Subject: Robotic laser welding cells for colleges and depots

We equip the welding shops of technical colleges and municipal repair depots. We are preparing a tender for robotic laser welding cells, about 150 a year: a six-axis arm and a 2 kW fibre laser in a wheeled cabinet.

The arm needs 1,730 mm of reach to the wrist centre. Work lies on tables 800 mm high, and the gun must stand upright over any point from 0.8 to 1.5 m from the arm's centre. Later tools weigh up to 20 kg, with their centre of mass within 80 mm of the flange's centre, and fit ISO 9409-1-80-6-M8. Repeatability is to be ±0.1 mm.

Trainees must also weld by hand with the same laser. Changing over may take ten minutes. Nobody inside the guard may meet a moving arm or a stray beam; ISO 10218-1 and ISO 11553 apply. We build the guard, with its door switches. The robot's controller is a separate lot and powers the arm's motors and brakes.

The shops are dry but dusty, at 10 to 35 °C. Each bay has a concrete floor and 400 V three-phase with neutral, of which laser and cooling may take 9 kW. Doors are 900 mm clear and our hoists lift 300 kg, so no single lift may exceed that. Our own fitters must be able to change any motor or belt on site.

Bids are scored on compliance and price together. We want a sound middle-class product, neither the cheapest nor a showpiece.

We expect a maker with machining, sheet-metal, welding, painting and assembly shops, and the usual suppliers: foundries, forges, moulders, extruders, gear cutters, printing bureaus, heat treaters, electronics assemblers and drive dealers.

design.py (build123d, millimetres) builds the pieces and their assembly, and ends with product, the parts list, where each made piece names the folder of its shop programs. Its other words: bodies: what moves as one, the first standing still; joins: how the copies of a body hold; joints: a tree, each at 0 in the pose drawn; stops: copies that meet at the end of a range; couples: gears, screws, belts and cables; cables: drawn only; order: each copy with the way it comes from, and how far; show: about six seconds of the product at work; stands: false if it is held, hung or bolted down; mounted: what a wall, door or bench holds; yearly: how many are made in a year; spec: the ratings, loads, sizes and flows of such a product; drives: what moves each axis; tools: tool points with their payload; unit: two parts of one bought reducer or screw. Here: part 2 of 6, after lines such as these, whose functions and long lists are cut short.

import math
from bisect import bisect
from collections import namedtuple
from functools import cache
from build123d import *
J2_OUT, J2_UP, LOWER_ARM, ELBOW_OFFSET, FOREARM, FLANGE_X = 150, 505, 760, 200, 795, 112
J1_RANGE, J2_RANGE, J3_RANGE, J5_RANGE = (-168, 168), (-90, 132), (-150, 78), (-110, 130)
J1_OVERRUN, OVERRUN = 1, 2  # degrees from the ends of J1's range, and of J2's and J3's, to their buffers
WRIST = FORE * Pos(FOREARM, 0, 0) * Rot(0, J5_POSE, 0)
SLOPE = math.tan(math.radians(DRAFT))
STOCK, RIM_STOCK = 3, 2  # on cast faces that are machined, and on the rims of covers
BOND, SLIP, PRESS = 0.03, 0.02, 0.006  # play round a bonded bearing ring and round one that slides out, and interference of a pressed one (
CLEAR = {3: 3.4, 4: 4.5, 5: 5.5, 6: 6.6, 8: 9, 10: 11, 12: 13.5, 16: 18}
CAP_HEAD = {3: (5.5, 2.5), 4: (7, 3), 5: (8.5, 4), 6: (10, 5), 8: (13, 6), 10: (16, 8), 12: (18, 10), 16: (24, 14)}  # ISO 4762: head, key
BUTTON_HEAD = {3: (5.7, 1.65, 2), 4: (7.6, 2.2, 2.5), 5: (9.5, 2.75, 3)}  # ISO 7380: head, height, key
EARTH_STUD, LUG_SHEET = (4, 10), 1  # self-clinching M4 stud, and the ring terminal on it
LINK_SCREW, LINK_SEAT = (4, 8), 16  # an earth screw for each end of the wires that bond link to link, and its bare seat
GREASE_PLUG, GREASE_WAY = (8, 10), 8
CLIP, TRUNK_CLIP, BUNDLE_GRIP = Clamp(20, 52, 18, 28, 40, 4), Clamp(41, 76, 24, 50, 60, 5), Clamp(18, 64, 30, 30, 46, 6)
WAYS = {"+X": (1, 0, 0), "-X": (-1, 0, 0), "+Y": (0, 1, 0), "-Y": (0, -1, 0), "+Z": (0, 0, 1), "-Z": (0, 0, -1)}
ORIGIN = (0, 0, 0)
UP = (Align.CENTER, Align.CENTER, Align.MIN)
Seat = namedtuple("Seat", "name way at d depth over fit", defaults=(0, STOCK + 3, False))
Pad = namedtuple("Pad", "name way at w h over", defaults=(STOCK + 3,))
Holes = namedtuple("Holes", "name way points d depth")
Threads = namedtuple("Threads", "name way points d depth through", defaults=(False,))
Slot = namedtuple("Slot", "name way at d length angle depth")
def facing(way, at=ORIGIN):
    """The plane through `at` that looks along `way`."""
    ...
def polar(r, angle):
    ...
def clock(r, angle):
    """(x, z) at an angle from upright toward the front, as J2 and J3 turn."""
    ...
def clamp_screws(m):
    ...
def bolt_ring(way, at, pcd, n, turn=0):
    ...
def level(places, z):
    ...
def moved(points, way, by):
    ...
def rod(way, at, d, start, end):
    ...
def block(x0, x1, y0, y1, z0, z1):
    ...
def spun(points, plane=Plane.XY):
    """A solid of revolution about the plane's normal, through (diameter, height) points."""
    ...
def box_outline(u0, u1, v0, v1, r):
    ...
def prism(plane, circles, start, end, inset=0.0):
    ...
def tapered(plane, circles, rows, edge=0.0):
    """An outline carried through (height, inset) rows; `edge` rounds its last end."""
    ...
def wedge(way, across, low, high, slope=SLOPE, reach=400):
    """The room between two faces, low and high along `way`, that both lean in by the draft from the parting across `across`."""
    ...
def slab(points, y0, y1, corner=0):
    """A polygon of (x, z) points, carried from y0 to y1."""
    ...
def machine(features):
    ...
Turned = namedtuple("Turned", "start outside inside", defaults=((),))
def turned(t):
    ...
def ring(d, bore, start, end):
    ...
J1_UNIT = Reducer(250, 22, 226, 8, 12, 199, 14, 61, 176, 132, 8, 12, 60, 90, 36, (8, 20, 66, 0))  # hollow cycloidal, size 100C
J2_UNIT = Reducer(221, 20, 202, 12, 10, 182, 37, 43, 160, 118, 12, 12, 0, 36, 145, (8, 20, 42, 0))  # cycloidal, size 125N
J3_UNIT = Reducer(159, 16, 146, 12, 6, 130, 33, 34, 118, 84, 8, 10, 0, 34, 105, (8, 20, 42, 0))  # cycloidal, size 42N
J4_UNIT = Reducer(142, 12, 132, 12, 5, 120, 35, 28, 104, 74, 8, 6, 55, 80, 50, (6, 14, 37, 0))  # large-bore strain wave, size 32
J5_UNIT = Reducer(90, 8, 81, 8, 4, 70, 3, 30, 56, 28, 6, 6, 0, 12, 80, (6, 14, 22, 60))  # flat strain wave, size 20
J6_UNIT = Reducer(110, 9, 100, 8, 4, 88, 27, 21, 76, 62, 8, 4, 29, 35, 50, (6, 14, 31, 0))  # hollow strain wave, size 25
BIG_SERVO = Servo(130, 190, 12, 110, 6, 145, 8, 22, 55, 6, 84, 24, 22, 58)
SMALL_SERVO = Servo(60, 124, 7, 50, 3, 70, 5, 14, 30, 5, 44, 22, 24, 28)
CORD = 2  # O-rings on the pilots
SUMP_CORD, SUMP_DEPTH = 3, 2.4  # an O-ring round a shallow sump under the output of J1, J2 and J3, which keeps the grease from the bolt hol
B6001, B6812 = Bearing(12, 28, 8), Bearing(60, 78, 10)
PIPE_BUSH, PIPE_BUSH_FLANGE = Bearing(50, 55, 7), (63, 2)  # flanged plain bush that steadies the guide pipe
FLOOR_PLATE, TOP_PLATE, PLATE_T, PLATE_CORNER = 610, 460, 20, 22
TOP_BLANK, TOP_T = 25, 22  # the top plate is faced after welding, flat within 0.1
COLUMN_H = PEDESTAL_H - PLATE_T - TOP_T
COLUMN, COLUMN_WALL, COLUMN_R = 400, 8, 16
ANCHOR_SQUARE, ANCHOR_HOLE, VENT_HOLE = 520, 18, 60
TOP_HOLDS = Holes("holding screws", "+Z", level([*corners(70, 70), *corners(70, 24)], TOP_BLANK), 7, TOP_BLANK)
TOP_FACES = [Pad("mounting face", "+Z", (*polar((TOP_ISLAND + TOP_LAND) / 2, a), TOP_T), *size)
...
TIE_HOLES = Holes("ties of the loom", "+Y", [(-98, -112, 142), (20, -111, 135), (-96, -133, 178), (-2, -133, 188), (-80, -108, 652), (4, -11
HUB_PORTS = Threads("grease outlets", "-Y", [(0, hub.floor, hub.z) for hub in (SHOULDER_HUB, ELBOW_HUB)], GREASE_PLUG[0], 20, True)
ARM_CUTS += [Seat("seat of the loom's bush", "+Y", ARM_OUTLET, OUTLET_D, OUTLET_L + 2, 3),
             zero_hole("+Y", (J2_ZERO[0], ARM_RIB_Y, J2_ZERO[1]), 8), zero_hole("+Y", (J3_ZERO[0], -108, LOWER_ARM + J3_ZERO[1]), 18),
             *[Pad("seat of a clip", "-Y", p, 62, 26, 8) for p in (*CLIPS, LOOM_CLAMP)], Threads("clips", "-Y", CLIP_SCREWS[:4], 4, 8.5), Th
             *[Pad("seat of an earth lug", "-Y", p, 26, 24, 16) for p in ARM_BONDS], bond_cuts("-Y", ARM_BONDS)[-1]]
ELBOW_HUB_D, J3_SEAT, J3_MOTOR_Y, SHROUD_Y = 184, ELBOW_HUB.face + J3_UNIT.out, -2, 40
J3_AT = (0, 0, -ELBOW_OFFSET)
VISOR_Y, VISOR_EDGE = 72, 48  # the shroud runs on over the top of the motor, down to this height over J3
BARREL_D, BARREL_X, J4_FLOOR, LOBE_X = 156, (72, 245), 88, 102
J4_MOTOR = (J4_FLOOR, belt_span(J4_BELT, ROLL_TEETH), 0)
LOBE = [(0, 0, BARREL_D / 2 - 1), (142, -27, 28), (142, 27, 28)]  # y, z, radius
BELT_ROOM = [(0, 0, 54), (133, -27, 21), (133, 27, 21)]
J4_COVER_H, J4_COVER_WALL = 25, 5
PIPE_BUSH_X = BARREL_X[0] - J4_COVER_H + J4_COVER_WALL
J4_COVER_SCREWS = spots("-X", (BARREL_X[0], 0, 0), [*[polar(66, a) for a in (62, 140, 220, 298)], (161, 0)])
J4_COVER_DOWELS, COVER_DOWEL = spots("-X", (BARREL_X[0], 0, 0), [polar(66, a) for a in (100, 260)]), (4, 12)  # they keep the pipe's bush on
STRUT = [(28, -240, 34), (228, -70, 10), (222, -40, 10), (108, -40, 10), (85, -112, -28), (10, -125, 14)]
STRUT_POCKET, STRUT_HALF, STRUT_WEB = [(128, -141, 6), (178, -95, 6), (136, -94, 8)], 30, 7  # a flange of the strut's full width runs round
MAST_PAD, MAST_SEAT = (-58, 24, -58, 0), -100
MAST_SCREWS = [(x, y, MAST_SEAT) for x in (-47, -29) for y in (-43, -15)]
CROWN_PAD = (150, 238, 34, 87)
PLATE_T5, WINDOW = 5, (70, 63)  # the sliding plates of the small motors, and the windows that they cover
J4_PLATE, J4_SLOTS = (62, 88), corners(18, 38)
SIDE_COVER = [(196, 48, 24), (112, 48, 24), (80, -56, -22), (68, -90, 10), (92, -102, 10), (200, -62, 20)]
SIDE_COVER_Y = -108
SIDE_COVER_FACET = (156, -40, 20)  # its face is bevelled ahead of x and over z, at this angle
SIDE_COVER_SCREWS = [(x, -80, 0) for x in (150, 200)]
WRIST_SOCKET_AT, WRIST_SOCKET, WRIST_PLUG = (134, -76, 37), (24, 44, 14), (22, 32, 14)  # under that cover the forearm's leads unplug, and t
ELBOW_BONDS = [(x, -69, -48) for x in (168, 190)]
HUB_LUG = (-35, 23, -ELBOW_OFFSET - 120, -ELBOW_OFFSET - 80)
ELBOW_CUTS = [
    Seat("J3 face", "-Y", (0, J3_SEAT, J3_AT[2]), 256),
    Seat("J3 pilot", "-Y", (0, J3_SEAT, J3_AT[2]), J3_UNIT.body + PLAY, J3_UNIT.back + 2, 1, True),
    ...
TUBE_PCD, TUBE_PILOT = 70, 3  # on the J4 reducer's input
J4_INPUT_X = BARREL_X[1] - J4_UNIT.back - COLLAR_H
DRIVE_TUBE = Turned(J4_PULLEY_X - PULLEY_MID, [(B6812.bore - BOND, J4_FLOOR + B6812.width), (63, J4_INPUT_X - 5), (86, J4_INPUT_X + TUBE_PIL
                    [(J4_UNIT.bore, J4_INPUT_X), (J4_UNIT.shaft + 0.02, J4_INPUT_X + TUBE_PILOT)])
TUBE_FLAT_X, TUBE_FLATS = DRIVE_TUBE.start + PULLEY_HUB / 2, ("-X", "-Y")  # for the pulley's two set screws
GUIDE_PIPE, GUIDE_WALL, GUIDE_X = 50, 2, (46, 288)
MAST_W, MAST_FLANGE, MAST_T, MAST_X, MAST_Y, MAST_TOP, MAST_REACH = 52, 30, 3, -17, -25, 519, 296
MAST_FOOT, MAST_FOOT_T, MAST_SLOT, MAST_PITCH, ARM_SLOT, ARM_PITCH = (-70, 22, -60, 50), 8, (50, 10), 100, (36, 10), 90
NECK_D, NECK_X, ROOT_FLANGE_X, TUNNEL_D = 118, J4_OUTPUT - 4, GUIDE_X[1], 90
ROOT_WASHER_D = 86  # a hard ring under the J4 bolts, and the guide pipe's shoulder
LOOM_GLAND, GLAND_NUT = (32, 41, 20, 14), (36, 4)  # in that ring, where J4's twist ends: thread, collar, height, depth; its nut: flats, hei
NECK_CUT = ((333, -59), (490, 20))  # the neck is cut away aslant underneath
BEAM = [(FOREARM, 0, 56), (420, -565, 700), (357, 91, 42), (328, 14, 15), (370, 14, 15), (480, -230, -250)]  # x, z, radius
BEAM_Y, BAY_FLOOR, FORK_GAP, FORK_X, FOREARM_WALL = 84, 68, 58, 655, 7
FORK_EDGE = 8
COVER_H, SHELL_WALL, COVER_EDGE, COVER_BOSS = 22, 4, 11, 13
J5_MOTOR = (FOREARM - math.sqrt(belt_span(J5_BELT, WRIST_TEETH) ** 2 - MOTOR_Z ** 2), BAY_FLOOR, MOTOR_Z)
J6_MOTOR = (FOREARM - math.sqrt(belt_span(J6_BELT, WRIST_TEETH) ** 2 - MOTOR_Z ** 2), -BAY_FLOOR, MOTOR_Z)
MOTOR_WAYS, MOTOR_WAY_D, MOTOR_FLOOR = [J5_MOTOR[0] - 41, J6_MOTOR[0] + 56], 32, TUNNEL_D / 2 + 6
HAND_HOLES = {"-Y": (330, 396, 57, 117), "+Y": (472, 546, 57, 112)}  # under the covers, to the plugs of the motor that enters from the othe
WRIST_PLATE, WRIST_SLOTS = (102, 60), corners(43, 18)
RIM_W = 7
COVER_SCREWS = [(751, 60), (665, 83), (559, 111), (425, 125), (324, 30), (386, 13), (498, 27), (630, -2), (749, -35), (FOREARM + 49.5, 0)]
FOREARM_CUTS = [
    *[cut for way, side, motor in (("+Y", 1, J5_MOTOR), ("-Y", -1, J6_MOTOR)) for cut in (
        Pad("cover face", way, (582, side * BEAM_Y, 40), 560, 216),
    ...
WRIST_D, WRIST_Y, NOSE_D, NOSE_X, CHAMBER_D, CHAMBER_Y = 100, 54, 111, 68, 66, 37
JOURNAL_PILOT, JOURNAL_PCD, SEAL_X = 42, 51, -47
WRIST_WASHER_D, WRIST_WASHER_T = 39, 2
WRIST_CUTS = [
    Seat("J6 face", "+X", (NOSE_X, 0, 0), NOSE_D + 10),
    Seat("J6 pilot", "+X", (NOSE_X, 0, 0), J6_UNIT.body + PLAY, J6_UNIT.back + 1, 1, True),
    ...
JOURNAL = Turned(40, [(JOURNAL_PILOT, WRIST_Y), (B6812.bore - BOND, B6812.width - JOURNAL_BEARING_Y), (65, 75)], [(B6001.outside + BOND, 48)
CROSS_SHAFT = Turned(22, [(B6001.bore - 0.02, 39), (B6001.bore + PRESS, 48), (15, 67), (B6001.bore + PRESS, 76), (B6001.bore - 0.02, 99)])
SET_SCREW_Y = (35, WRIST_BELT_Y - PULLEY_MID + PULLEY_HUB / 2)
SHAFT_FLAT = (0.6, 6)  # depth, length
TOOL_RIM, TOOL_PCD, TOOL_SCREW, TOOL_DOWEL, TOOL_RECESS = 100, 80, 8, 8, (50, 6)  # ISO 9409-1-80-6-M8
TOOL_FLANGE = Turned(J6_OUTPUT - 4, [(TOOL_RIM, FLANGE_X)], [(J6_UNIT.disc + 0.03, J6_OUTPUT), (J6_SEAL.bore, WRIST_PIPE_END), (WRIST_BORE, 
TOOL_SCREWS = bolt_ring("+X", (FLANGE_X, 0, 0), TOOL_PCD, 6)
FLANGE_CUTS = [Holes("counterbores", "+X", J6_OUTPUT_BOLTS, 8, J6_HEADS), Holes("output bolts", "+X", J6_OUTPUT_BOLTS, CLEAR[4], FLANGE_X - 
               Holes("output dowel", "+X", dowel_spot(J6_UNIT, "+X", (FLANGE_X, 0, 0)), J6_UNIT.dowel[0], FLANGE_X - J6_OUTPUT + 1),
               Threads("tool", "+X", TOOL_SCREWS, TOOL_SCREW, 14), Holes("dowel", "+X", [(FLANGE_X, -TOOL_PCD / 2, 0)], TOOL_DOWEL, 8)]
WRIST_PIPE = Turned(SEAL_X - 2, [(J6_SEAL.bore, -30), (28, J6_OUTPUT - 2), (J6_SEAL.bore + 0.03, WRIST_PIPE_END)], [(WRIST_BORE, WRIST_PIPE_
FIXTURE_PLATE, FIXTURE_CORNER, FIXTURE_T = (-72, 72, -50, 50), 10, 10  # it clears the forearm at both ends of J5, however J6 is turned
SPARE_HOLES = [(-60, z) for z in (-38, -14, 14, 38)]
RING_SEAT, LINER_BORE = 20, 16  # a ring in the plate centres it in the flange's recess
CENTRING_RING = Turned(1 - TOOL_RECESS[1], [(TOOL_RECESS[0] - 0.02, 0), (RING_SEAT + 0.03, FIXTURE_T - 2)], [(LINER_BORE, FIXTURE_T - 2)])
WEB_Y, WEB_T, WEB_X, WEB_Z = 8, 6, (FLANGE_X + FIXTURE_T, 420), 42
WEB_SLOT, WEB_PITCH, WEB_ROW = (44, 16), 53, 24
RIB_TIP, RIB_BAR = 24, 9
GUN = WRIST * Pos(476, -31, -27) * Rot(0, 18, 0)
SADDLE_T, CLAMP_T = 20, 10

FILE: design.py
SADDLE = [(-42, 10, 10), (-66, 40, 12), (-146, 2, 8), (-146, -34, 8), (-52, -34, 8)]  # in the gun's frame
CLAMP = [(-58, -22, 5), (-146, -22, 5), (-146, -37, 5), (-58, -37, 5)]
CLAMP_SCREWS, SADDLE_SCREWS, KNOB_AT = [(-141, -29), (-64, -29)], [(-126, -6), (-84, 4)], (-68, 36)  # the knob guides the gun's back onto the dowels
GUN_DOWELS, GUN_DOWEL = [(-142, 0), (-72, -8)], (6, 32)  # through web and saddle, into a hole and a slot in the gun's flank
WEB_FIT, WEB_FIT_L = GUN_DOWEL[0] + SLIP, 8  # in the web a hole locates the rear dowel, and a slot that points at it takes the front one
MAGNET_AT, MAGNET = (-106, -6), (10, 3)  # it closes the gun's reed switch


# ================================================================ pedestal
def pedestal_plate(size):
    with BuildSketch() as plate:
        Rectangle(size, size)
        chamfer(plate.vertices(), PLATE_CORNER)
        Circle(VENT_HOLE / 2, mode=Mode.SUBTRACT)
    return plate.sketch


def make_floor_plate():
    with BuildPart() as plate:
        extrude(pedestal_plate(FLOOR_PLATE), PLATE_T)
        with GridLocations(ANCHOR_SQUARE, ANCHOR_SQUARE, 2, 2):
            Hole(ANCHOR_HOLE / 2)
        machine(FLOOR_PLATE_CUTS)
    return plate.part


def make_column():
    with BuildPart() as column:
        with BuildSketch():
            RectangleRounded(COLUMN, COLUMN, COLUMN_R)
            RectangleRounded(COLUMN - 2 * COLUMN_WALL, COLUMN - 2 * COLUMN_WALL, COLUMN_R - COLUMN_WALL, mode=Mode.SUBTRACT)
        extrude(amount=COLUMN_H)
    return column.part


def top_blank():
    return extrude(pedestal_plate(TOP_PLATE), TOP_BLANK, mode=Mode.PRIVATE)


def make_top_plate():
    with BuildPart() as plate:
        add(top_blank())
        machine([TOP_HOLDS, *TOP_FACES, *TOP_PLATE_CUTS])
    return plate.part


# ================================================================ castings: the body as moulded, its cores, then what is machined
def casting(body, cores, cuts):
    with BuildPart() as piece:
        add(body)
        add(cores, mode=Mode.SUBTRACT)
        machine(cuts)
    return piece.part


@cache
def base_body():
    half = FOOT / 2
    with BuildPart() as base:
        add(tapered(Plane.XY, box_outline(-half, half, -half, half, 10), [(-STOCK, 0), (FOOT_H, 1)], 3))
        side = [(132, 105, 8), (145, BOX_Y[0] - 8, -8), (BOX_X - 10, BOX_Y[0] + 10, 10), (BOX_X - 10, BOX_Y[1] - 4.5, 10)]
        add(tapered(Plane.XY, side + [(-x, y, r) for x, y, r in side[::-1]], [(-STOCK, 0), (BOX_TOP, 3.5)], 4))
        add(tapered(Plane.XY, DRUM, [(FOOT_H - 1, -7), (FOOT_H + 2, -2), (FOOT_H + 6, 0), (DRUM_H, 3)]))
        add(tapered(Plane.XY, box_outline(-STOP_RIB_W / 2 - STOCK, STOP_RIB_W / 2 + STOCK, 161, BOX_Y[1] + 1.6, 2), [(BOX_TOP - 6, 0), (DRUM_H, 0.6)]))
        add(tapered(Plane.XY, DRUM, [(DRUM_H + 1, BASE_WALL + 2), (DECK[1], BASE_WALL + 4)], 6), mode=Mode.SUBTRACT)
        add(spun([(0, DECK[1] - 1), (218, DECK[1] - 1), (206, DECK[1] + 3), (198, J1_CARRIER + 7), (0, J1_CARRIER + 7)]))
    return base.part


@cache
def base_cores():
    half, low, high = BOX_MOUTH
    with BuildPart() as core:
        add(tapered(Plane.XY, DRUM, [(-30, BASE_WALL), (-STOCK, BASE_WALL - 2), (DECK[0] + 1, BASE_WALL + 1)], 6))
        add(spun([(0, DECK[0] - STOCK), (168, DECK[0] - STOCK), (183, DECK[0] + 2), (0, DECK[0] + 2)]), mode=Mode.SUBTRACT)
        room = [prism(facing("-Y"), box_outline(-w, w, low, high, 8), -BOX_Y[1] - 35, -front) for w, front in ((half, BOX_Y[0] + 14), BOX_THROAT)]
        add(room[0] + room[1] - prism(Plane.XY, DRUM, DECK[0] - 8, DRUM_H, 2))
        x, y, z = BASE_EARTHS[0]
        add(prism(facing("-Y"), box_outline(x - 30, x + 12, low - 10, z + 12, 8), -y - STOCK, -BOX_Y[0] - 4), mode=Mode.SUBTRACT)  # boss for the earth screws
        (x, y, z), u, v = BASE_CLAMP.at, TRUNK_CLIP.length / 2 + 1, TRUNK_CLIP.width / 2 + 1
        add(tapered(Plane.XY, box_outline(x - u, x + u, y - v, y + v, 5), [(z - STOCK, 0), (DECK[0] + 2, -1)]), mode=Mode.SUBTRACT)  # boss for the loom's clamp
    return [core.part]


def make_base():
    return casting(base_body(), base_cores(), [*BASE_CUTS, DRAINS])


def tower(wall):
    """The waist's shell, which leans forward from the drum to the shoulder."""
    return Solid.make_loft([Wire([Edge.make_spline([Vector(*polar(r - wall, a), z) + Vector(x, 0, 0) for a in range(90, 450, 20)], periodic=True)]) for z, x, r in TOWER])


def buttress_fall(wall):
    """The room in front of the buttress, or, by the wall's thickness, behind its sloping face."""
    (x0, z0), (x1, z1) = BUTTRESS[1:]
    rows = [(TOWER_SIDE + wall, 0), (-230, 5)]
    return Solid.make_loft([Wire.make_polygon([(x - 1.3 * wall - lean, y, z) for x, z in ((x0, z0), (x1, z1), (300, z1 - lean), (300, z0))]) for y, lean in rows], ruled=True)


def dog():
    """J1's dog, whose flanks lie flat on the buffers when it meets them."""
    inner, outer, half = LUG_BOSS
    angle = math.radians(180 - J1_RANGE[1] - J1_OVERRUN)
    flanks = [(r, side * (r * math.tan(angle) - (STOP_RIB_W / 2 + J1_BUFFER[0]) / math.cos(angle)), 0) for r, side in ((inner - 1, 1), (inner - 1, -1), (outer + 1, -1), (outer + 1, 1))]
    return tapered(facing("+Y"), box_outline(inner, outer, -RIM_Z[0] - 12, -DOG_Z, 1.5), [(-half, 0.8), (0, 0), (half, 0.8)]) & Solid.extrude(Face(Wire.make_polygon(flanks)), (0, 0, 200))


@cache
def waist_body():
    top = [(-400, 700), (-400, TOWER_EDGE[0][1]), *TOWER_EDGE, (400, 700)]
    fall = Face(Wire([Edge.make_spline([Vector(-300, y, z) for y, z in TOWER_EDGE]), *Wire.make_polygon([(-300, y, z) for y, z in (top[-2], top[-1], *top[:3])], False).edges()]))
    with BuildPart() as waist:
        add(tower(0))
        add(Solid.extrude(fall, (700, 0, 0)), mode=Mode.SUBTRACT)
        ridge = Solid.make_loft([Wire.make_polygon([(x, y, z - lean) for x, z in ((BUTTRESS[0][0] - 30, DRUM_TOP - 16), BUTTRESS[1], (BUTTRESS[1][0] + 60, BUTTRESS[1][1]), (BUTTRESS[1][0] + 60, DRUM_TOP - 16))])
                                 for y, lean in ((TOWER_SIDE + 1, 0.2), (-230, 5))], ruled=True)
        add(prism(facing("+X"), [(TOWER_SIDE - 10, DRUM_TOP + 8, 10), (TOWER_SIDE - 10, 700, 10), (-300, 700, 10), (-300, DRUM_TOP, 10)], -300, 400) - ridge, mode=Mode.SUBTRACT)
        add(buttress_fall(0), mode=Mode.SUBTRACT)
        add(tapered(facing("+Y"), [(TOWER_BACK - 37, -DRUM_TOP - 42, 30), (-300, -DRUM_TOP - 20, 8), (-300, -700, 8), (TOWER_BACK + 60, -700, 8)], [(-220, -5), (0, 0), (220, -5)]), mode=Mode.SUBTRACT)
        rim = spun([(0, RIM_Z[0]), (RIM_D, RIM_Z[0]), (RIM_D, RIM_Z[1] - 3), (RIM_D - 6, RIM_Z[1]), (2 * TOWER[0][2] - 20, RIM_Z[1] + 5), (0, RIM_Z[1] + 5)])
        add(rim & wedge("+Z", "+Y", RIM_Z[0] + 0.5, 250, 0.0185))
        add(rod("+Z", ORIGIN, RIM_FACE_D - 8, RIM_Z[0] - 9, RIM_Z[0] + 9) & wedge("+Z", "+Y", RIM_Z[0] - 5.8, 250, 0.0185))
        add(spun([(0, TOWER_SIDE - 0.5), (SHOULDER_D - 5, TOWER_SIDE - 0.5), (SHOULDER_D - 2, TOWER_SIDE + 2), (SHOULDER_D + 2, J2_MOTOR_Y - 2), (SHOULDER_D - 6, J2_MOTOR_Y + STOCK), (0, J2_MOTOR_Y + STOCK)], facing("+Y", SHOULDER)))
        add(tapered(facing("+Y"), box_outline(*LUG_BOSS[:2], 1 - RIM_Z[1], -RIM_Z[0], 3), [(-LUG_BOSS[2], 0.8), (0, 0), (LUG_BOSS[2], 0.8)]))
        add(dog())
        add(tapered(facing("-Y"), FIN, [(-FIN_T / 2, 0.3), (0, 0), (FIN_T / 2, 0.3)]))
        x0, x1, y0, y1, z = CROWN_LUG
        add(tapered(facing("-Y"), box_outline(x0, x1, J2_UP + 100, z, 8), [(-y1, 0), (-y0, 1.2)], 4))
        for x, y, z in CABLE_BOX_SCREWS:
            add(spun([(0, -40), (20, -40), (17, STOCK), (0, STOCK)], facing("-Y", (x, y, z))))
    return waist.part


@cache
def waist_cores():
    floor = RIM_Z[1] + 1
    with BuildPart() as bowl:
        add(tower(WAIST_WALL))
        add(block(-300, 400, -300, 300, floor, 530), mode=Mode.INTERSECT)
        add(block(-300, 400, -300, TOWER_SIDE + WAIST_WALL + 3, DRUM_CEILING, 700), mode=Mode.SUBTRACT)
        add(block(-300, 400, -300, J2_MOTOR_Y + 4, 440, 700), mode=Mode.SUBTRACT)
        add(spun([(0, TOWER_SIDE), (SHOULDER_D - 12, TOWER_SIDE), (SHOULDER_D - 16, J2_MOTOR_Y + 5), (0, J2_MOTOR_Y + 5)], facing("+Y", SHOULDER)), mode=Mode.SUBTRACT)
        add(tapered(Plane.XY, [(0, 0, 126), (*J1_MOTOR[:2], 86)], [(floor - 5, 0), (DOME_Z, 4)], 4), mode=Mode.SUBTRACT)  # dome over the J1 gears
        add([spun([(0, -31), (24, -31), (22, STOCK), (0, STOCK)], facing("+Z", at)) for at in clamp_screws(WAIST_CLAMP)], mode=Mode.SUBTRACT)  # bosses for the loom's clamp
        add(buttress_fall(WAIST_WALL + 3).moved(Pos(0, 0, -WAIST_WALL)), mode=Mode.SUBTRACT)
        add([rod("-Y", at, 2 * J2_STOP.d, -J2_STOP.depth - 13, 20) for at in J2_STOPS], mode=Mode.SUBTRACT)
        for x, y, z in CABLE_BOX_SCREWS:
            add(rod("-Y", (x, y, z), 24, -20, 30), mode=Mode.SUBTRACT)
        add(prism(facing("-Y"), box_outline(-42, 22, 222, 266, 12), 140, 225))  # cable window
    gears = spun([(0, RIM_Z[0] - 40), (J1_UNIT.body - 6, RIM_Z[0] - 40), (J1_UNIT.body - 7, RIM_Z[0] + J1_UNIT.back - 2), (GEAR_ROOM[0], RIM_Z[0] + J1_UNIT.back - 2), (GEAR_ROOM[0] - 2, GEAR_ROOM[1] - 4), (GEAR_ROOM[0] - 10, GEAR_ROOM[1]), (0, GEAR_ROOM[1])])
    flange, pilot = J2_UNIT.flange - 3, J2_UNIT.body - 6
    shoulder = spun([(0, TOWER_SIDE - 30), (flange, TOWER_SIDE - 30), (flange - 2, J2_SEAT - STOCK), (pilot, J2_SEAT - STOCK), (pilot - 2, J2_SEAT + J2_UNIT.back - 1), (104, J2_SEAT + J2_UNIT.back - 1), (102, 20), (0, 20)], facing("+Y", SHOULDER))
    return [bowl.part, gears + rod("+Z", (*J1_MOTOR[:2], 0), 60, GEAR_Z[0] - 3, DOME_Z), shoulder]


def make_waist():
    return casting(waist_body(), waist_cores(), [*WAIST_CUTS, GREASE_THREADS, SHOULDER_EYE])


def through_rows(rows, z):
    """The row at z on curves that pass through the given rows and never overshoot them."""
    k = min(max(bisect([r[0] for r in rows], z) - 1, 0), len(rows) - 2)
    rates = [[(v - u) / (b[0] - a[0]) for u, v in zip(a, b)] for a, b in zip(rows, rows[1:])]
    upright = [1, 0, 0, 0, 0, 0]
    slopes = [upright, *([2 * p * q / (p + q) if p * q > 0 else 0 for p, q in zip(a, b)] for a, b in zip(rates, rates[1:])), upright]
    h = rows[k + 1][0] - rows[k][0]
    t = (z - rows[k][0]) / h
    return [(1 + 2 * t) * (1 - t) ** 2 * a + t * (1 - t) ** 2 * h * p + t * t * (3 - 2 * t) * b + t * t * (t - 1) * h * q for a, b, p, q in zip(rows[k], rows[k + 1], slopes[k], slopes[k + 1])]


def arm_section(z, rear, front, outer, inner, bevel, wall=0):
    """A rounded box that leans in by the draft on both sides of the parting at x = 0."""
    edges, middle, half = [], (outer + inner) / 2, (inner - outer) / 2 - wall
    for reach in (front - wall, rear + wall):
        way, r = math.copysign(1, reach), min(ARM_CORNER - wall / 2, 0.45 * abs(reach))
        ends = []
        for side in (-1, 1):
            leg = r + (bevel * (1 - wall / 30) if way > 0 > side else 0)
            top = half - SLOPE * (abs(reach) - leg)
            corner = [(0, half), (reach - way * leg, top), (reach - way * (leg - 0.55 * r), top - SLOPE * 0.55 * r), (reach, top - leg + 0.55 * r), (reach, top - leg)]
            corner = [Vector(x, middle + side * y, z) for x, y in corner]
            edges += [Edge.make_line(*corner[:2]), Edge.make_bezier(*corner[1:])]
            ends.append(corner[-1])
        edges.append(Edge.make_line(*ends))
    return Wire(edges)


@cache
def arm_body():
    def barrel(row, way):
        return [(row[0] + way * row[2] * math.cos(a), row[1] * math.sin(a), row[2] * math.sin(a), *row[3:]) for a in (math.radians(d) for d in (6, 20, 34, 48, 62, 76))]

    rows = [*barrel(ARM_ROWS[0], -1), *[through_rows(ARM_ROWS, LOWER_ARM * k / 26) for k in range(27)], *barrel(ARM_ROWS[-1], 1)[::-1]]
    with BuildPart() as arm:
        add(Solid.make_loft([arm_section(*row) for row in rows]))
        for hub in (SHOULDER_HUB, ELBOW_HUB):
            face = hub.face + HUB_PILOT
            add(rod("+Y", (0, face, hub.z), hub.unit.disc + 23, -12, STOCK + 3) & wedge("+Y", "+X", face - 30, face + STOCK + 2))
        add(slab(ARM_RIB, -142, ARM_RIB_Y + 1, 4) & wedge("+Y", "+X", -200, ARM_RIB_Y))
        sector = slab([(x, LOWER_ARM + z) for x, z in ((0, 0), clock(200, DOG_ENDS[1]), (-200, 200), clock(200, DOG_ENDS[0]))], -120, 0)
        add(rod("+Y", (0, 0, LOWER_ARM), 2 * DOG_R[1], -110, DOG_Y + 1) & sector & wedge("+Y", "+X", -200, DOG_Y))
        for x, y, z in CLIPS:
            add(tapered(facing("-X"), box_outline(y - STOCK - 2, y + 20, -z - 11, -z + 11, 4), [(0, 0), (29 - x, 2)]) - block(-200, 0, y + 12, y + 40, z - 20, z + 20))
    return arm.part


def arm_hollow(z):
    _, rear, front, outer, inner, bevel = through_rows(ARM_ROWS, z)
    more = (WINDOW_WALL - ARM_WALL) * min(max(ARM_PLAIN[0] - z, z - ARM_PLAIN[1], 0) / ARM_BLEND, 1)
    return arm_section(z, rear + more, front, outer + more, inner, bevel, ARM_WALL)


@cache
def arm_cores():
    with BuildPart() as core:
        add(Solid.make_loft([arm_hollow(120 + 34 * k) for k in range(17)]))
        for hub in (SHOULDER_HUB, ELBOW_HUB):
            x, z, r = hub.window
            add(spun([(0, -hub.floor + STOCK), (2 * hub.room - 12, -hub.floor + STOCK), (2 * hub.room - 2, -hub.floor + STOCK + 5), (2 * hub.room + 2, 260), (0, 260)], facing("-Y", (0, 0, hub.z))))
            add(prism(facing("-Y"), [(0, hub.z, hub.room - 3), (x, z, r)], -hub.window_y, 259))
        add(rod("+Y", ARM_OUTLET, OUTLET_D - 6, -OUTLET_L - 11, 31))
        x, y, z = LOOM_CLAMP
        add(prism(facing("-Y"), box_outline(x - 29, x + 29, z - 11, z + 11, 4), -y - 20, STOCK - y), mode=Mode.SUBTRACT)  # boss for the loom's clamp
        for hub in (SHOULDER_HUB, ELBOW_HUB):
            for post in cap_posts(hub):
                add(spun([(0, hub.cap_y - hub.floor), (20, hub.cap_y - hub.floor), (16, 2), (0, 2)], facing("-Y", post)), mode=Mode.SUBTRACT)
    return [core.part]

def make_lower_arm():
    return casting(arm_body(), arm_cores(), [*ARM_CUTS, TIE_HOLES, HUB_PORTS])


@cache
def elbow_body():
    rear, front = BARREL_X[0] - STOCK - 4, BARREL_X[1] + STOCK + 2
    with BuildPart() as elbow:
        add(prism(facing("+X"), LOBE, rear, LOBE_X + 4) & wedge("+X", "+Y", rear, LOBE_X + 4))
        add(spun([(0, rear + 0.5), (BARREL_D, rear + 2.5), (BARREL_D, front - 2), (0, front)], facing("+X")))
        x0, x1, half, z = CROWN_PAD
        add(tapered(facing("+Y"), box_outline(x0, x1, -z, -40, 6), [(-half, 1), (0, 0), (half, 1)]))
        add(spun([(0, J3_SEAT - STOCK), (ELBOW_HUB_D - 3, J3_SEAT - STOCK), (ELBOW_HUB_D + 1, 0), (ELBOW_HUB_D - 2.5, VISOR_Y - 1), (ELBOW_HUB_D - 4.5, VISOR_Y), (0, VISOR_Y)], facing("+Y", J3_AT))
            - prism(facing("+X", J3_AT), [(SHROUD_Y + 10, VISOR_EDGE - 22, 10), (SHROUD_Y + 10, -120, 10), (VISOR_Y + 20, -120, 10), (VISOR_Y + 20, VISOR_EDGE + 6, 10)], -120, 120))
        for way, flip in (("-Y", 1), ("+Y", -1)):
            half = tapered(facing(way), [(x, flip * z, r) for x, z, r in STRUT[::flip]], [(0, 0), (STRUT_HALF, 1)], 5)
            add(half - tapered(facing(way), [(x, flip * z, r) for x, z, r in STRUT_POCKET[::flip]], [(STRUT_HALF + 1, 0), (STRUT_WEB, 1)], 3))
        add(tapered(facing("-Y"), box_outline(*MAST_PAD[:2], MAST_SEAT - 50, MAST_SEAT + STOCK + 1, 5), [(0, 0), (-MAST_PAD[2], 1.5)]))
        add(tapered(facing("-Y"), box_outline(*HUB_LUG, 8), [(0, 0), (STOCK - J3_SEAT - 0.5, 1.5)]))  # lug under the hub
        for post in SIDE_COVER_SCREWS:
            add(spun([(0, -12), (18, -12), (16, STOCK), (0, STOCK)], facing("-Y", post)))
        for post in ELBOW_BONDS:
            add(spun([(0, -18), (LINK_SEAT, -18), (LINK_SEAT - 2, STOCK), (0, STOCK)], facing("-Y", post)))
        u, v = WRIST_SOCKET[0] / 2, WRIST_SOCKET[1] / 2 + 2
        add(tapered(facing("-Y", WRIST_SOCKET_AT), box_outline(-u, u, -v, v, 4), [(-34, -1), (STOCK, 0)]))
    return elbow.part


@cache
def elbow_cores():
    front, pilot = BARREL_X[1], J4_UNIT.body - 6
    with BuildPart() as barrel:
        add(spun([(0, 60), (66, 60), (66, LOBE_X), (120, LOBE_X), (134, LOBE_X + 7), (134, front - 52), (pilot, front - 40), (pilot, front + 35), (0, front + 35)], facing("+X")))
        add(prism(facing("+X"), BELT_ROOM, 40, J4_FLOOR - STOCK))
        add(prism(facing("+X", J4_MOTOR), box_outline(-WINDOW[0] / 2, WINDOW[0] / 2, -WINDOW[1] / 2, WINDOW[1] / 2, 5), -10, 40))
    hub = spun([(0, J3_SEAT - 30), (J3_UNIT.body - 5, J3_SEAT - 30), (J3_UNIT.body - 7, J3_SEAT + J3_UNIT.back - 1), (104, J3_SEAT + J3_UNIT.back - 1), (104, J3_MOTOR_Y + STOCK), (161, J3_MOTOR_Y + STOCK), (163, VISOR_Y + 20), (0, VISOR_Y + 20)], facing("+Y", J3_AT))
    return [barrel.part, hub]


def make_elbow():
    return casting(elbow_body(), elbow_cores(), ELBOW_CUTS)


def beam(way, rows, edge=0.0):
    """The forearm's side outline, carried along +y or -y."""
    flip = 1 if way == "-Y" else -1
    return tapered(facing(way), [(x, flip * z, r) for x, z, r in BEAM[::flip]], rows, edge)


@cache
def forearm_body():
    (x0, z0), (x1, z1), side = *NECK_CUT, BEAM_Y + STOCK
    with BuildPart() as neck:
        add(spun([(0, NECK_X - STOCK - 2), (NECK_D, NECK_X - STOCK), (NECK_D, x1 + 10), (0, x1 + 10)], facing("+X")))
        slant = [Wire.make_polygon([(x, y, z + 1.3 * SLOPE * abs(y)) for x, z in ((x0 - 20, z0 - 10), (x1 + 20, z0 - 10), (x1 + 20, z1 + 10))]) for y in (-70, 0, 70)]
        add(Solid.make_loft(slant, ruled=True), mode=Mode.SUBTRACT)
    with BuildPart() as forearm:
        add(beam("-Y", [(-side, 0), (0, -side * SLOPE), (side, 0)]))
        add(neck.part)
        for way, sign in (("+Y", 1), ("-Y", -1)):
            bay = beam(way, [(BAY_FLOOR + STOCK, RIM_W + 0.6), (side + 1, RIM_W)])
            add(bay.cut(*[spun([(0, BAY_FLOOR), (15, BAY_FLOOR), (13, side + 2), (0, side + 2)], facing(way, (x, 0, z))) for x, z in COVER_SCREWS]), mode=Mode.SUBTRACT)
    return forearm.part


@cache
def fork_core():
    """The room between the beams, with their rounded edges."""
    side, fork = BEAM_Y + STOCK, [(FORK_X, 0, FORK_GAP), (FOREARM + 40, 0, FORK_GAP)]
    with BuildPart() as beams:
        add(beam("-Y", [(-side, 0), (0, -side * SLOPE), (side, 0)]))
        add(prism(Plane.XY, fork, -75, 135), mode=Mode.SUBTRACT)
        walls = [f for f in beams.faces(Select.LAST) if abs(f.normal_at().Z) < 0.001 and f.distance_to(Edge.make_line((FORK_X, 0, -75), (FORK_X, 0, 135))) < FORK_GAP + 0.1]
        fillet([e for f in walls for e in f.edges() if sum(e in other.edges() for other in walls) == 1], FORK_EDGE)
    return prism(Plane.XY, fork, -75, 135, -FORK_EDGE - 2) - beams.part


@cache
def forearm_cores():
    with BuildPart() as core:
        add(beam("-Y", [(-FORK_GAP, FOREARM_WALL - 1), (FORK_GAP, FOREARM_WALL - 1)]))  # the motors' room, and the room under its floor
        add([block(300, FORK_X - FORK_GAP - 9, -70, 70, MOTOR_FLOOR, 200), block(400, FORK_X - FORK_GAP - 9, -70, 70, -50, TUNNEL_D / 2 - 1)], mode=Mode.INTERSECT)
        for way, motor in (("+Y", J5_MOTOR), ("-Y", J6_MOTOR)):
            add(prism(facing(way, motor), box_outline(-WINDOW[0] / 2, WINDOW[0] / 2, -WINDOW[1] / 2, WINDOW[1] / 2, 5), -14, 40))
        add(spun([(0, NECK_X - 30), (GUIDE_PIPE - 6, NECK_X - 30), (GUIDE_PIPE - 6, ROOT_FLANGE_X + STOCK), (TUNNEL_D, ROOT_FLANGE_X + STOCK), (TUNNEL_D, FORK_X), (0, FORK_X)], facing("+X")))
        add(prism(Plane.XY, [(386, 0, 36), (440, 0, 43)], -70, -5))  # its mouth under the neck
        add(fork_core())
        add([rod("+Z", (x, 0, 0), MOTOR_WAY_D, 30, 70) for x in MOTOR_WAYS])  # for the wrist motors' cables
        for way, (x0, x1, z0, z1) in HAND_HOLES.items():
            add(prism(facing("-Y"), box_outline(x0, x1, z0, z1, 20), *sorted(-WAYS[way][1] * y for y in (FORK_GAP - 4, BEAM_Y + 24))))
    return [core.part]


def make_forearm():
    return casting(forearm_body(), forearm_cores(), FOREARM_CUTS)


def cover_cuts(way):
    """A forearm cover lies about y = 0 with its crown toward `way`."""
    sign, back = (1, "-Y") if way == "+Y" else (-1, "+Y")
    return [Pad("joint face", back, (582, 0, 40), 560, 216), Holes("screws", back, [(x, 0, z) for x, z in COVER_SCREWS], CLEAR[4], 9),
            Holes("counterbores", way, [(x, sign * COVER_H, z) for x, z in COVER_SCREWS], 8, COVER_H - 8)]


@cache
def cover_body(way):
    return beam(way, [(-RIM_STOCK, 0), (COVER_H, 0.7)], COVER_EDGE)


def screw_boss(plane, d, height):
    return spun([(0, -STOCK), (d, -STOCK), (d + 1.5, height), (0, height)], plane)


@cache
def cover_cores(way, boss=COVER_BOSS):
    room = beam(way, [(-RIM_STOCK, SHELL_WALL + 0.5), (COVER_H - SHELL_WALL, SHELL_WALL + 1.3)], COVER_EDGE - SHELL_WALL)
    return [room.cut(*[screw_boss(facing(way, (x, 0, z)), boss, COVER_H) for x, z in COVER_SCREWS])]


def make_left_cover():
    return casting(cover_body("+Y"), cover_cores("+Y"), cover_cuts("+Y"))


def make_right_cover():
    with BuildPart() as cover:
        add(make_left_cover())
        mirror(about=Plane.XZ, mode=Mode.REPLACE)
    return cover.part


BELT_COVER_CUTS = [Pad("joint face", "+X", (BARREL_X[0], 46, 0), 270, 166),
                   Holes("screws", "+X", J4_COVER_SCREWS, CLEAR[4], 9),
                   Holes("dowels", "+X", J4_COVER_DOWELS, COVER_DOWEL[0] + 0.02, COVER_DOWEL[1] / 2 + 1),
                   Seat("seat of the guide pipe's bush", "+X", (PIPE_BUSH_X, 0, 0), PIPE_BUSH.outside + BOND, J4_COVER_WALL + 1, 1, True),
                   Holes("counterbores", "-X", moved(J4_COVER_SCREWS, "-X", J4_COVER_H), 8, J4_COVER_H - 8)]


@cache
def belt_cover_body():
    return tapered(facing("-X", (BARREL_X[0], 0, 0)), LOBE, [(-RIM_STOCK, 0), (J4_COVER_H, 0.8)], COVER_EDGE)


@cache
def belt_cover_cores(boss=COVER_BOSS):
    room = tapered(facing("-X", (BARREL_X[0], 0, 0)), LOBE, [(-RIM_STOCK, J4_COVER_WALL), (J4_COVER_H - J4_COVER_WALL, J4_COVER_WALL + 0.8)], COVER_EDGE - J4_COVER_WALL)
    return [room.cut(*[screw_boss(facing("-X", p), boss, J4_COVER_H) for p in (*J4_COVER_SCREWS, *J4_COVER_DOWELS)])]


def make_belt_cover():
    return casting(belt_cover_body(), belt_cover_cores(), BELT_COVER_CUTS)


@cache
def wrist_body():
    side = WRIST_Y + STOCK
    with BuildPart() as wrist:
        add(rod("+Y", ORIGIN, WRIST_D, -side - 2, side + 2) & wedge("+Y", "+Z", -side - 1, side + 1))
        nose = spun([(0, 4), (WRIST_D - 8, 4), (WRIST_D + 4, 34), (NOSE_D, 46), (NOSE_D, NOSE_X + STOCK + 2), (0, NOSE_X + STOCK + 2)], facing("+X"))
        add(nose & wedge("+X", "+Z", -20, NOSE_X + STOCK + 1))
    return wrist.part


@cache
def wrist_cores():
    step = NOSE_X - J6_UNIT.back + 2
    return [spun([(0, -75), (23, -75), (23, -35), (CHAMBER_D - 20, -35), (CHAMBER_D, -22), (CHAMBER_D, step), (J6_UNIT.body - 6, step), (J6_UNIT.body - 5, NOSE_X + 30), (0, NOSE_X + 30)], facing("+X"))
            + rod("-Y", ORIGIN, JOURNAL_PILOT - 6, 0, WRIST_Y + 25)]


def make_wrist_housing():
    return casting(wrist_body(), wrist_cores(), WRIST_CUTS)


# ================================================================ printed covers, caps and washer rings
def cable_cover(circles, y, start, screws, size, host, facet=None):
    """An open shell from `start` out to y, shaped to the casting that it stands on, with a well for each screw; `facet` gives the room over a bevel."""
    plane = facing("-Y")
    outside, room = tapered(plane, circles, [(-start, 0), (-y, 1)], 7), tapered(plane, circles, [(-start - 1, COVER_WALL), (-y - COVER_WALL, COVER_WALL + 1)], 4)
    with BuildPart() as cover:
        add(outside)
        add(room - facet(COVER_WALL) if facet else room, mode=Mode.SUBTRACT)
        add(host, mode=Mode.SUBTRACT)
        for at in screws:
            add(rod("-Y", at, CAP_HEAD[size][0] + 8, 0, at[1] - y - 1))
            add([rod("-Y", at, CLEAR[size], 0, 5), rod("-Y", at, CAP_HEAD[size][0] + 2, 4, 80)], mode=Mode.SUBTRACT)
        if facet:
            add(facet(0), mode=Mode.SUBTRACT)
    return cover.part


def cable_notch(way, at, d, length):
    """A way through a cover's wall, open to its edge, so that the cover goes on over the finished loom."""
    plane = facing(way, at)
    u, v, _ = plane.to_local_coords(Vector(at) + Vector(0, 40, 0))
    return prism(plane, [(0, 0, d / 2), (u, v, d / 2)], 0, length)


CABLE_BOX_OUTLET = (-12, -210)


def make_cable_box():
    with BuildPart() as box:
        add(cable_cover(CABLE_BOX, CABLE_BOX_Y, -130, CABLE_BOX_SCREWS, 5, tower(-1.5)))
        add(cable_notch("+Z", (*CABLE_BOX_OUTLET, 270), 34, 40), mode=Mode.SUBTRACT)
    return box.part


def side_cover_facet(wall):
    x, z, angle = SIDE_COVER_FACET
    run, y = 90, SIDE_COVER_Y + wall
    return Solid.extrude(Face(Wire.make_polygon([(x - 10, y - 10 * math.tan(math.radians(angle)), z - wall), (x + run, y - 10, z - wall), (x + run, y + run * math.tan(math.radians(angle)), z - wall)])), (0, 0, 140))


def make_side_cover():
    host = [rod("+X", ORIGIN, BARREL_D + 3, 0, 300), rod("+Y", J3_AT, ELBOW_HUB_D + 6, -120, 0), block(0, BARREL_X[0] + 1, -80, 0, -80, 80)]
    with BuildPart() as cover:
        add(cable_cover(SIDE_COVER, SIDE_COVER_Y, -60, SIDE_COVER_SCREWS, 4, host, side_cover_facet))
        add([cable_notch("-X", (106, -91, -25), 28, 36), cable_notch("-X", (104, -85, WRIST_SOCKET_AT[2]), 22, 34), cable_notch("-Z", (128, -84, -70), 30, 40)], mode=Mode.SUBTRACT)
    return cover.part


def make_cap(hub):
    with BuildPart() as cap:
        Cylinder(hub.cap_d / 2, CAP_T, align=UP)
        with Locations(*[(x, z - hub.z) for x, y, z in cap_posts(hub)]):
            Hole(CLEAR[4] / 2)
    return cap.part


def make_shoulder_cap():
    return make_cap(SHOULDER_HUB)


def make_elbow_cap():
    return make_cap(ELBOW_HUB)


def make_washer_ring(u, d=None, bore=None, t=WASHER_T):
    with BuildPart() as washer:
        with BuildSketch():
            Circle((d or u.out_pcd + 2 * u.out_screw + 3) / 2)
            Circle((bore or u.out_pcd - 2 * u.out_screw - 3) / 2, mode=Mode.SUBTRACT)
            with PolarLocations(u.out_pcd / 2, u.out_n, 180 / u.out_n):
                Circle(CLEAR[u.out_screw] / 2, mode=Mode.SUBTRACT)
        extrude(amount=t)
    return washer.part


def make_shoulder_washer():
    return make_washer_ring(J2_UNIT)


def make_elbow_washer():
    return make_washer_ring(J3_UNIT)


def make_root_washer():
    return make_washer_ring(J4_UNIT, ROOT_WASHER_D, LOOM_GLAND[0] + 0.4)


def make_wrist_washer():
    return make_washer_ring(J5_UNIT, WRIST_WASHER_D, 14, WRIST_WASHER_T)


# ================================================================ gears, shafts and pipes
def flank(teeth, module, radius, backlash):
    """Half the angle that an involute tooth takes at this radius."""
    involute, base = lambda a: math.tan(a) - a, teeth * module / 2 * math.cos(math.radians(20))
    return (math.pi / 2 - backlash / module) / teeth + involute(math.radians(20)) - involute(math.acos(min(base / radius, 1)))


def spur_teeth(teeth, start, end):
    pitch, edges = teeth * GEAR_MODULE / 2, []
    root, tip = pitch - 1.25 * GEAR_MODULE, pitch + GEAR_MODULE
    for k in range(teeth):
        def at(r, side, k=k):
            return (*polar(r, k * 360 / teeth + side * math.degrees(flank(teeth, GEAR_MODULE, r, BACKLASH))), start)

        edges += [Edge.make_three_point_arc(at(root, -1), at(pitch, -1), at(tip, -1)), Edge.make_line(at(tip, -1), at(tip, 1)),
                  Edge.make_three_point_arc(at(tip, 1), at(pitch, 1), at(root, 1)), Edge.make_line(at(root, 1), at(root, -1, k + 1))]
    return Solid.extrude(Face(Wire(edges)), (0, 0, end - start))


GEAR_BACK = RIM_Z[0] + J1_UNIT.back + COLLAR_H
CENTRE_GEAR = Turned(GEAR_Z[0], [(GEAR_MODULE * (CENTRE_TEETH + 2), GEAR_Z[1])], [(J1_UNIT.shaft + 0.02, GEAR_BACK), (J1_UNIT.bore, GEAR_Z[1])])
CENTRE_GEAR_SCREWS = bolt_ring("+Z", (0, 0, GEAR_Z[1]), COLLAR_PCD, 6)
CENTRE_GEAR_CUTS = [Holes("screws", "+Z", CENTRE_GEAR_SCREWS, CLEAR[5], GEAR_Z[1] - GEAR_BACK + 1)]
PINION = Turned(GEAR_Z[0] - 1, [(GEAR_MODULE * (PINION_TEETH + 2), GEAR_Z[1] + 1), (40, 214)], [(BIG_SERVO.shaft + 0.02, 214)])
PINION_CUTS = [Threads("set screw", "-X", [(-20, 0, 206)], 6, 10, True)]


def keyway(bore, key, start, end):
    return block(0, bore / 2 + 0.47 * key, -key / 2 - 0.01, key / 2 + 0.01, start, end)


def make_centre_gear():
    with BuildPart() as gear:
        add(turned(CENTRE_GEAR))
        add(spur_teeth(CENTRE_TEETH, GEAR_Z[0] - 1, GEAR_Z[1] + 1), mode=Mode.INTERSECT)
        machine(CENTRE_GEAR_CUTS)
    return gear.part


def make_pinion():
    with BuildPart() as pinion:
        add(turned(PINION))
        add(spur_teeth(PINION_TEETH, 170, 220), mode=Mode.INTERSECT)
        add(keyway(BIG_SERVO.shaft, BIG_SERVO.key, 170, 220), mode=Mode.SUBTRACT)
        machine(PINION_CUTS)
    return pinion.part


DRIVE_TUBE_SCREWS = bolt_ring("+Z", (0, 0, J4_INPUT_X), TUBE_PCD, 6)
DRIVE_TUBE_CUTS = [Holes("screws", "+Z", DRIVE_TUBE_SCREWS, CLEAR[3], 5.5)]
JOURNAL_CUTS = [Holes("screws", "+Z", bolt_ring("+Z", (0, 0, JOURNAL.outside[-1][1]), JOURNAL_PCD, 4), CLEAR[4], JOURNAL.outside[-1][1] - WRIST_Y + 0.5)]


def turned_piece(profile, cuts):
    with BuildPart() as piece:
        add(turned(profile))
        machine(cuts)
    return piece.part


def flat(way, d, z):
    """For a set screw on a shaft along z."""
    depth, length = SHAFT_FLAT
    return block(d / 2 - depth, d / 2 + 1, -d / 2, d / 2, z - length / 2, z + length / 2).rotate(Axis.Z, math.degrees(math.atan2(WAYS[way][1], WAYS[way][0])))


def make_drive_tube():
    with BuildPart() as tube:
        add(turned_piece(DRIVE_TUBE, DRIVE_TUBE_CUTS))
        add([flat(way, B6812.bore - BOND, TUBE_FLAT_X) for way in TUBE_FLATS], mode=Mode.SUBTRACT)
    return tube.part


def make_journal():
    return turned_piece(JOURNAL, JOURNAL_CUTS)


def make_cross_shaft():
    with BuildPart() as shaft:
        add(turned(CROSS_SHAFT))
        add([flat("-X", B6001.bore, z) for z in SET_SCREW_Y], mode=Mode.SUBTRACT)
    return shaft.part


def make_tool_flange():
    with BuildPart() as flange:
        add(turned(TOOL_FLANGE).transform_shape(facing("+X").reverse_transform))
        machine(FLANGE_CUTS)
    return flange.part


def make_centre_tube():
    return turned_piece(CENTRE_TUBE, [])


def make_guide_pipe():
    with BuildPart() as tube:
        with BuildSketch(Plane.XY.offset(GUIDE_X[0])):
            Circle(GUIDE_PIPE / 2)
            Circle(GUIDE_PIPE / 2 - GUIDE_WALL, mode=Mode.SUBTRACT)
        extrude(amount=GUIDE_X[1] - GUIDE_X[0])
    return tube.part


def make_wrist_pipe():
    return turned_piece(WRIST_PIPE, [])


def make_centring_ring():
    return turned_piece(CENTRING_RING, [])


# ================================================================ plates and brackets of the arm
MOTOR_PLATE_CUTS = [Threads("motor", "+Z", bolt_ring("+Z", (0, 0, PLATE_T5), SMALL_SERVO.pcd, 4), 5, PLATE_T5, True)]


def motor_plate(size, slots):
    with BuildPart() as plate:
        with BuildSketch():
            RectangleRounded(*size, 6)
            Circle(SMALL_SERVO.pilot / 2 + 0.2, mode=Mode.SUBTRACT)
            with Locations(*slots):  # the plate slides to tighten the belt
                SlotOverall(9, 5, mode=Mode.SUBTRACT)
        extrude(amount=PLATE_T5)
        machine(MOTOR_PLATE_CUTS)
    return plate.part


def make_roll_plate():
    return motor_plate(J4_PLATE, J4_SLOTS)


def make_wrist_plate():
    return motor_plate(WRIST_PLATE, WRIST_SLOTS)


def make_connector_plate():
    half, low, high = BOX_PLATE
    with BuildPart() as plate:
        add(prism(Plane.XY, box_outline(-half, half, low, high, 5), 0, BOX_PLATE_T))
        with Locations(*[(x, z) for x, y, z in BOX_SCREWS]):
            Hole(CLEAR[5] / 2)
        for s in (*SOCKETS, DRAIN_UNION):
            with Locations(s.at):
                Hole(s.thread / 2 + 0.2)
        machine(CONNECTOR_PLATE_CUTS)
    return plate.part


CELL_BOARD_HOLES = [(-CELL_BOARD[0] / 2 + 4, 0), (CELL_BOARD[0] / 2 - 4, 0)]
CELL_BOARD_POSTS = [(CELL_BOARD_AT[0] + u, CELL_BOARD_AT[1] + v) for u, v in CELL_BOARD_HOLES]
CONNECTOR_PLATE_CUTS = [Threads("battery", "+Z", level(BATTERY_SCREWS, BOX_PLATE_T), 4, BOX_PLATE_T, True),
                        Threads("board", "+Z", level(CELL_BOARD_POSTS, BOX_PLATE_T), 3, BOX_PLATE_T, True),
                        Holes("earth stud", "+Z", [(*BOX_EARTH, BOX_PLATE_T)], EARTH_STUD[0], BOX_PLATE_T)]


def folded(points, t, radius, plane, start, end):
    """Sheet of thickness t that lies to the left of the line through these points; each corner is bent to this inside radius."""
    p = [Vector(*q) for q in points]
    runs = [(b - a).normalized() for a, b in zip(p, p[1:])]
    lefts = [Vector(-r.Y, r.X) for r in runs]
    sides = []
    for shift in (0, t):
        last, edges = p[0] + lefts[0] * shift, []
        for corner, r0, r1, n0, n1 in zip(p[1:], runs, runs[1:], lefts, lefts[1:]):
            turn = math.copysign(1, r0.cross(r1).Z)
            r = radius + t * (turn > 0)
            centre = corner + (n0 + n1) * (turn * r / (1 + n0.dot(n1)))
            a, b, c = (centre - n.normalized() * (turn * r - shift) for n in (n0, n0 + n1, n1))
            edges += [Edge.make_line(last, a), Edge.make_three_point_arc(a, b, c)]
            last = c
        sides += [*edges, Edge.make_line(last, p[-1] + lefts[-1] * shift)]
    section = Face(Wire([*sides, Edge.make_line(p[0], p[0] + lefts[0] * t), Edge.make_line(p[-1], p[-1] + lefts[-1] * t)]))
    return Solid.extrude(plane.offset(start) * section, plane.z_dir * (end - start))


def mast_channel(length, slot, pitch, first, mitred):
    """A channel along z, open toward +x, with slots for cable ties in both flanges, which are mitred at one end or both."""
    half = MAST_W / 2
    with BuildPart() as channel:
        add(folded([(MAST_FLANGE, half), (0, half), (0, -half), (MAST_FLANGE, -half)], MAST_T, MAST_T, Plane.XY, 0, length))
        with BuildSketch(Plane.XZ):
            with Locations(*[(MAST_FLANGE / 2 + 3, z) for z in range(first, int(length - slot[0] / 2 - 16), pitch)]):
                SlotOverall(*slot, rotation=90)
            for z, way in ((length, -1), (0, 1))[:mitred]:
                with Locations((MAST_FLANGE, z)):
                    Polygon(*[(0, 0), (2 * MAST_T - MAST_FLANGE, 0), (0, way * (MAST_FLANGE - 2 * MAST_T))][::-way], align=None)
        extrude(amount=MAST_W, both=True, mode=Mode.SUBTRACT)
    return channel.part


def make_mast():
    return mast_channel(MAST_TOP - 2 * MAST_T - MAST_SEAT - MAST_FOOT_T, MAST_SLOT, MAST_PITCH, 76, 1)


def make_mast_arm():
    return mast_channel(MAST_REACH - 2 * MAST_T, ARM_SLOT, ARM_PITCH, 52, 2)


def make_mast_foot():
    with BuildPart() as foot:
        add(prism(Plane.XY, box_outline(*MAST_FOOT, 6), 0, MAST_FOOT_T))
        with Locations(*[p[:2] for p in MAST_SCREWS]):
            Hole(CLEAR[6] / 2)
    return foot.part


# ================================================================ gun fixture
FIXTURE_PLATE_CUTS = [Holes("screws", "+Z", [(y, z, FIXTURE_T) for x, y, z in TOOL_SCREWS], CLEAR[TOOL_SCREW], FIXTURE_T),
                      Holes("spare holes", "+Z", level(SPARE_HOLES, FIXTURE_T), CLEAR[6], FIXTURE_T),
                      Holes("dowel", "+Z", [(-TOOL_PCD / 2, 0, FIXTURE_T)], TOOL_DOWEL + 0.02, FIXTURE_T),
                      Holes("hollow dowel", "+Z", [(0, 0, FIXTURE_T)], RING_SEAT, FIXTURE_T)]


def make_fixture_plate():
    with BuildPart() as plate:
        add(prism(Plane.XY, box_outline(*FIXTURE_PLATE, FIXTURE_CORNER), 0, FIXTURE_T))
        machine(FIXTURE_PLATE_CUTS)
    return plate.part


def in_wrist(x, z):
    """A point of the gun's side view in the wrist's frame."""
    p = (WRIST.inverse() * GUN * Pos(x, 0, z)).position
    return p.X, p.Z


REAR_DOWEL, FRONT_DOWEL = level([in_wrist(*p) for p in GUN_DOWELS], WEB_T)
DOWEL_LINE = math.degrees(math.atan2(FRONT_DOWEL[1] - REAR_DOWEL[1], FRONT_DOWEL[0] - REAR_DOWEL[0]))

WEB_CUTS = [Holes("rear dowel", "+Z", [REAR_DOWEL], WEB_FIT, WEB_T + 0.5), Slot("slot of the front dowel", "+Z", FRONT_DOWEL, WEB_FIT, WEB_FIT_L, DOWEL_LINE, WEB_T + 0.5)]


def web_blank():
    with BuildPart() as web:
        with BuildSketch():
            Polygon((WEB_X[0], -WEB_Z), (WEB_X[1], -WEB_Z), (WEB_X[1], WEB_Z), (WEB_X[0], WEB_Z), align=None)
            with Locations(*[(WEB_X[0] + 44 + WEB_PITCH * (k + 0.5 * (row == 0)), WEB_ROW * row) for row in (-1, 0, 1) for k in range(3 + (row < 0))]):
                SlotOverall(*WEB_SLOT, mode=Mode.SUBTRACT)
            with Locations(*[in_wrist(*p) for p in SADDLE_SCREWS]):
                Circle(CLEAR[6] / 2, mode=Mode.SUBTRACT)
        extrude(amount=WEB_T)
    return web.part


def make_fixture_web():
    with BuildPart() as web:
        add(web_blank())
        machine(WEB_CUTS)
    return web.part


def make_fixture_rib():
    (x0, x1), y0, y1 = WEB_X, WEB_Y, FIXTURE_PLATE[1] - 6
    with BuildPart() as rib:
        with BuildSketch():
            Polygon((x0, y0), (x1, y0), (x1, RIB_TIP), (x0 + 15, y1), (x0, y1), align=None)
        extrude(amount=WEB_T)
        add(prism(Plane.XY, [(x0 + 20, y0 + RIB_BAR + 5, 5), (x1 - 62, y0 + RIB_BAR + 4, 4), (x0 + 20, y1 - RIB_BAR - 6, 5)], 0, WEB_T), mode=Mode.SUBTRACT)
    return rib.part


SADDLE_CUTS = [Threads("clamp", "+Z", level(CLAMP_SCREWS, SADDLE_T), 5, SADDLE_T, True), Threads("web and knob", "+Z", level([*SADDLE_SCREWS, KNOB_AT], SADDLE_T), 6, SADDLE_T, True),
               Holes("dowels", "+Z", level(GUN_DOWELS, SADDLE_T), GUN_DOWEL[0], SADDLE_T + 0.5), Holes("counterbore for the magnet", "+Z", level([MAGNET_AT], SADDLE_T), MAGNET[0] + 0.1, MAGNET[1] + 0.2)]


def make_gun_saddle():
    with BuildPart() as saddle:
        add(prism(Plane.XY, SADDLE, 0, SADDLE_T))
        machine(SADDLE_CUTS)
    return saddle.part


CLAMP_CUTS = [Holes("screws", "+Z", level(CLAMP_SCREWS, CLAMP_T), CLEAR[5], CLAMP_T)]


def make_gun_clamp():
    with BuildPart() as clamp:
        add(prism(Plane.XY, CLAMP, 0, CLAMP_T))
        machine(CLAMP_CUTS)
    return clamp.part


# ================================================================ bought parts of the arm
def socket(key, z, depth):
    return Solid.extrude(Face(Wire.make_polygon([(*polar(key / math.sqrt(3), a), z) for a in range(0, 360, 60)])), (0, 0, -depth))


@cache
def make_screw(size, length, kind="ISO4762"):
    tip = [(0, -length), (size - 0.24 * min(size, 5), -length), (size, -length + 0.12 * min(size, 5)), (size, 0)]
    if kind == "ISO4762":
        (head, key), top = CAP_HEAD[size], size
        crown = [(head, 0), (head, 0.9 * top), (0.9 * head, top), (0, top)]
    elif kind == "ISO7380":
        head, top, key = BUTTON_HEAD[size]
        crown = [(head, 0), (head, 0.15 * top), (0.75 * head, 0.75 * top), (0.5 * head, top), (0, top)]
    else:
        crown, top, key = [(0, 0)], 0, size / 2
    with BuildPart() as screw:
        add(spun(tip + crown))
        add(socket(key, top, 0.5 * size if kind != "ISO7380" else 0.6 * top), mode=Mode.SUBTRACT)
    return screw.part


def bought(*adds, less=()):
    with BuildPart() as part:
        for solid in adds:
            add(solid)
        if less:
            add(list(less), mode=Mode.SUBTRACT)
    return part.part


def make_ring(d, bore, height):
    return bought(ring(d, bore, 0, height))


def make_o_ring(pilot):
    return bought(Solid.make_torus(pilot / 2 - 0.6, CORD / 2))


def make_sump_ring(bore):
    return bought(Solid.make_torus((bore + SUMP_CORD) / 2, SUMP_CORD / 2))


def cord_groove(pilot, z):
    return ring(pilot + 2, pilot - 3.2, z - 1.35, z + 1.35)


def bearing_rings(b):
    """Inner and outer ring; the balls lie under the shields and are left out."""
    split = b.bore + 0.32 * (b.outside - b.bore)
    return bought(ring(split, b.bore, 0, b.width)), bought(spun([(b.outside - 0.6, 0), (b.outside, 0.3), (b.outside, b.width - 0.3), (b.outside - 0.6, b.width), (split + 0.2, b.width), (split + 0.2, 0)]))


def make_seal(b):
    return bought(spun([(b.outside, 0), (b.outside, b.width), (b.outside - 3, b.width), (b.outside - 3, 2), (b.bore + 3, 2), (b.bore + 3, b.width - 1), (b.bore - 0.4, b.width - 2), (b.bore + 1, 0)]))


def output_holes(u):
    return bolt_ring("+Z", (0, 0, u.out), u.out_pcd, u.out_n)


def grease_ways(u):
    """The rooms round a cycloidal reducer's three cranks, through which the grease passes from end to end."""
    return [rod("+Z", p, GREASE_WAY, -u.back - 1, u.out + 1) for p in bolt_ring("+Z", ORIGIN, u.shaft + GREASE_WAY - 2, 3)] * (u in (J1_UNIT, J2_UNIT, J3_UNIT))


def make_reducer_case(u):
    nose = u.out - (6 if u is J6_UNIT else 8)
    case = spun([(u.shaft + 1, -u.back), (u.body - 1.6, -u.back), (u.body, 0.8 - u.back), (u.body, 0), (u.flange, 0), (u.flange, u.thick), (u.body, u.thick),
                 (u.body, nose - 0.8), (u.body - 1.6, nose), (u.disc + 0.9, nose), (u.disc + 0.9, 2), (u.shaft + 1, 2)])
    groove = [cord_groove(u.body, -8)] if u in (J1_UNIT, J2_UNIT, J3_UNIT) else []
    return bought(case, less=[*groove, *grease_ways(u), *[rod("+Z", p, CLEAR[u.screw], -0.5, u.thick + 0.5) for p in bolt_ring("+Z", ORIGIN, u.pcd, u.n)]])
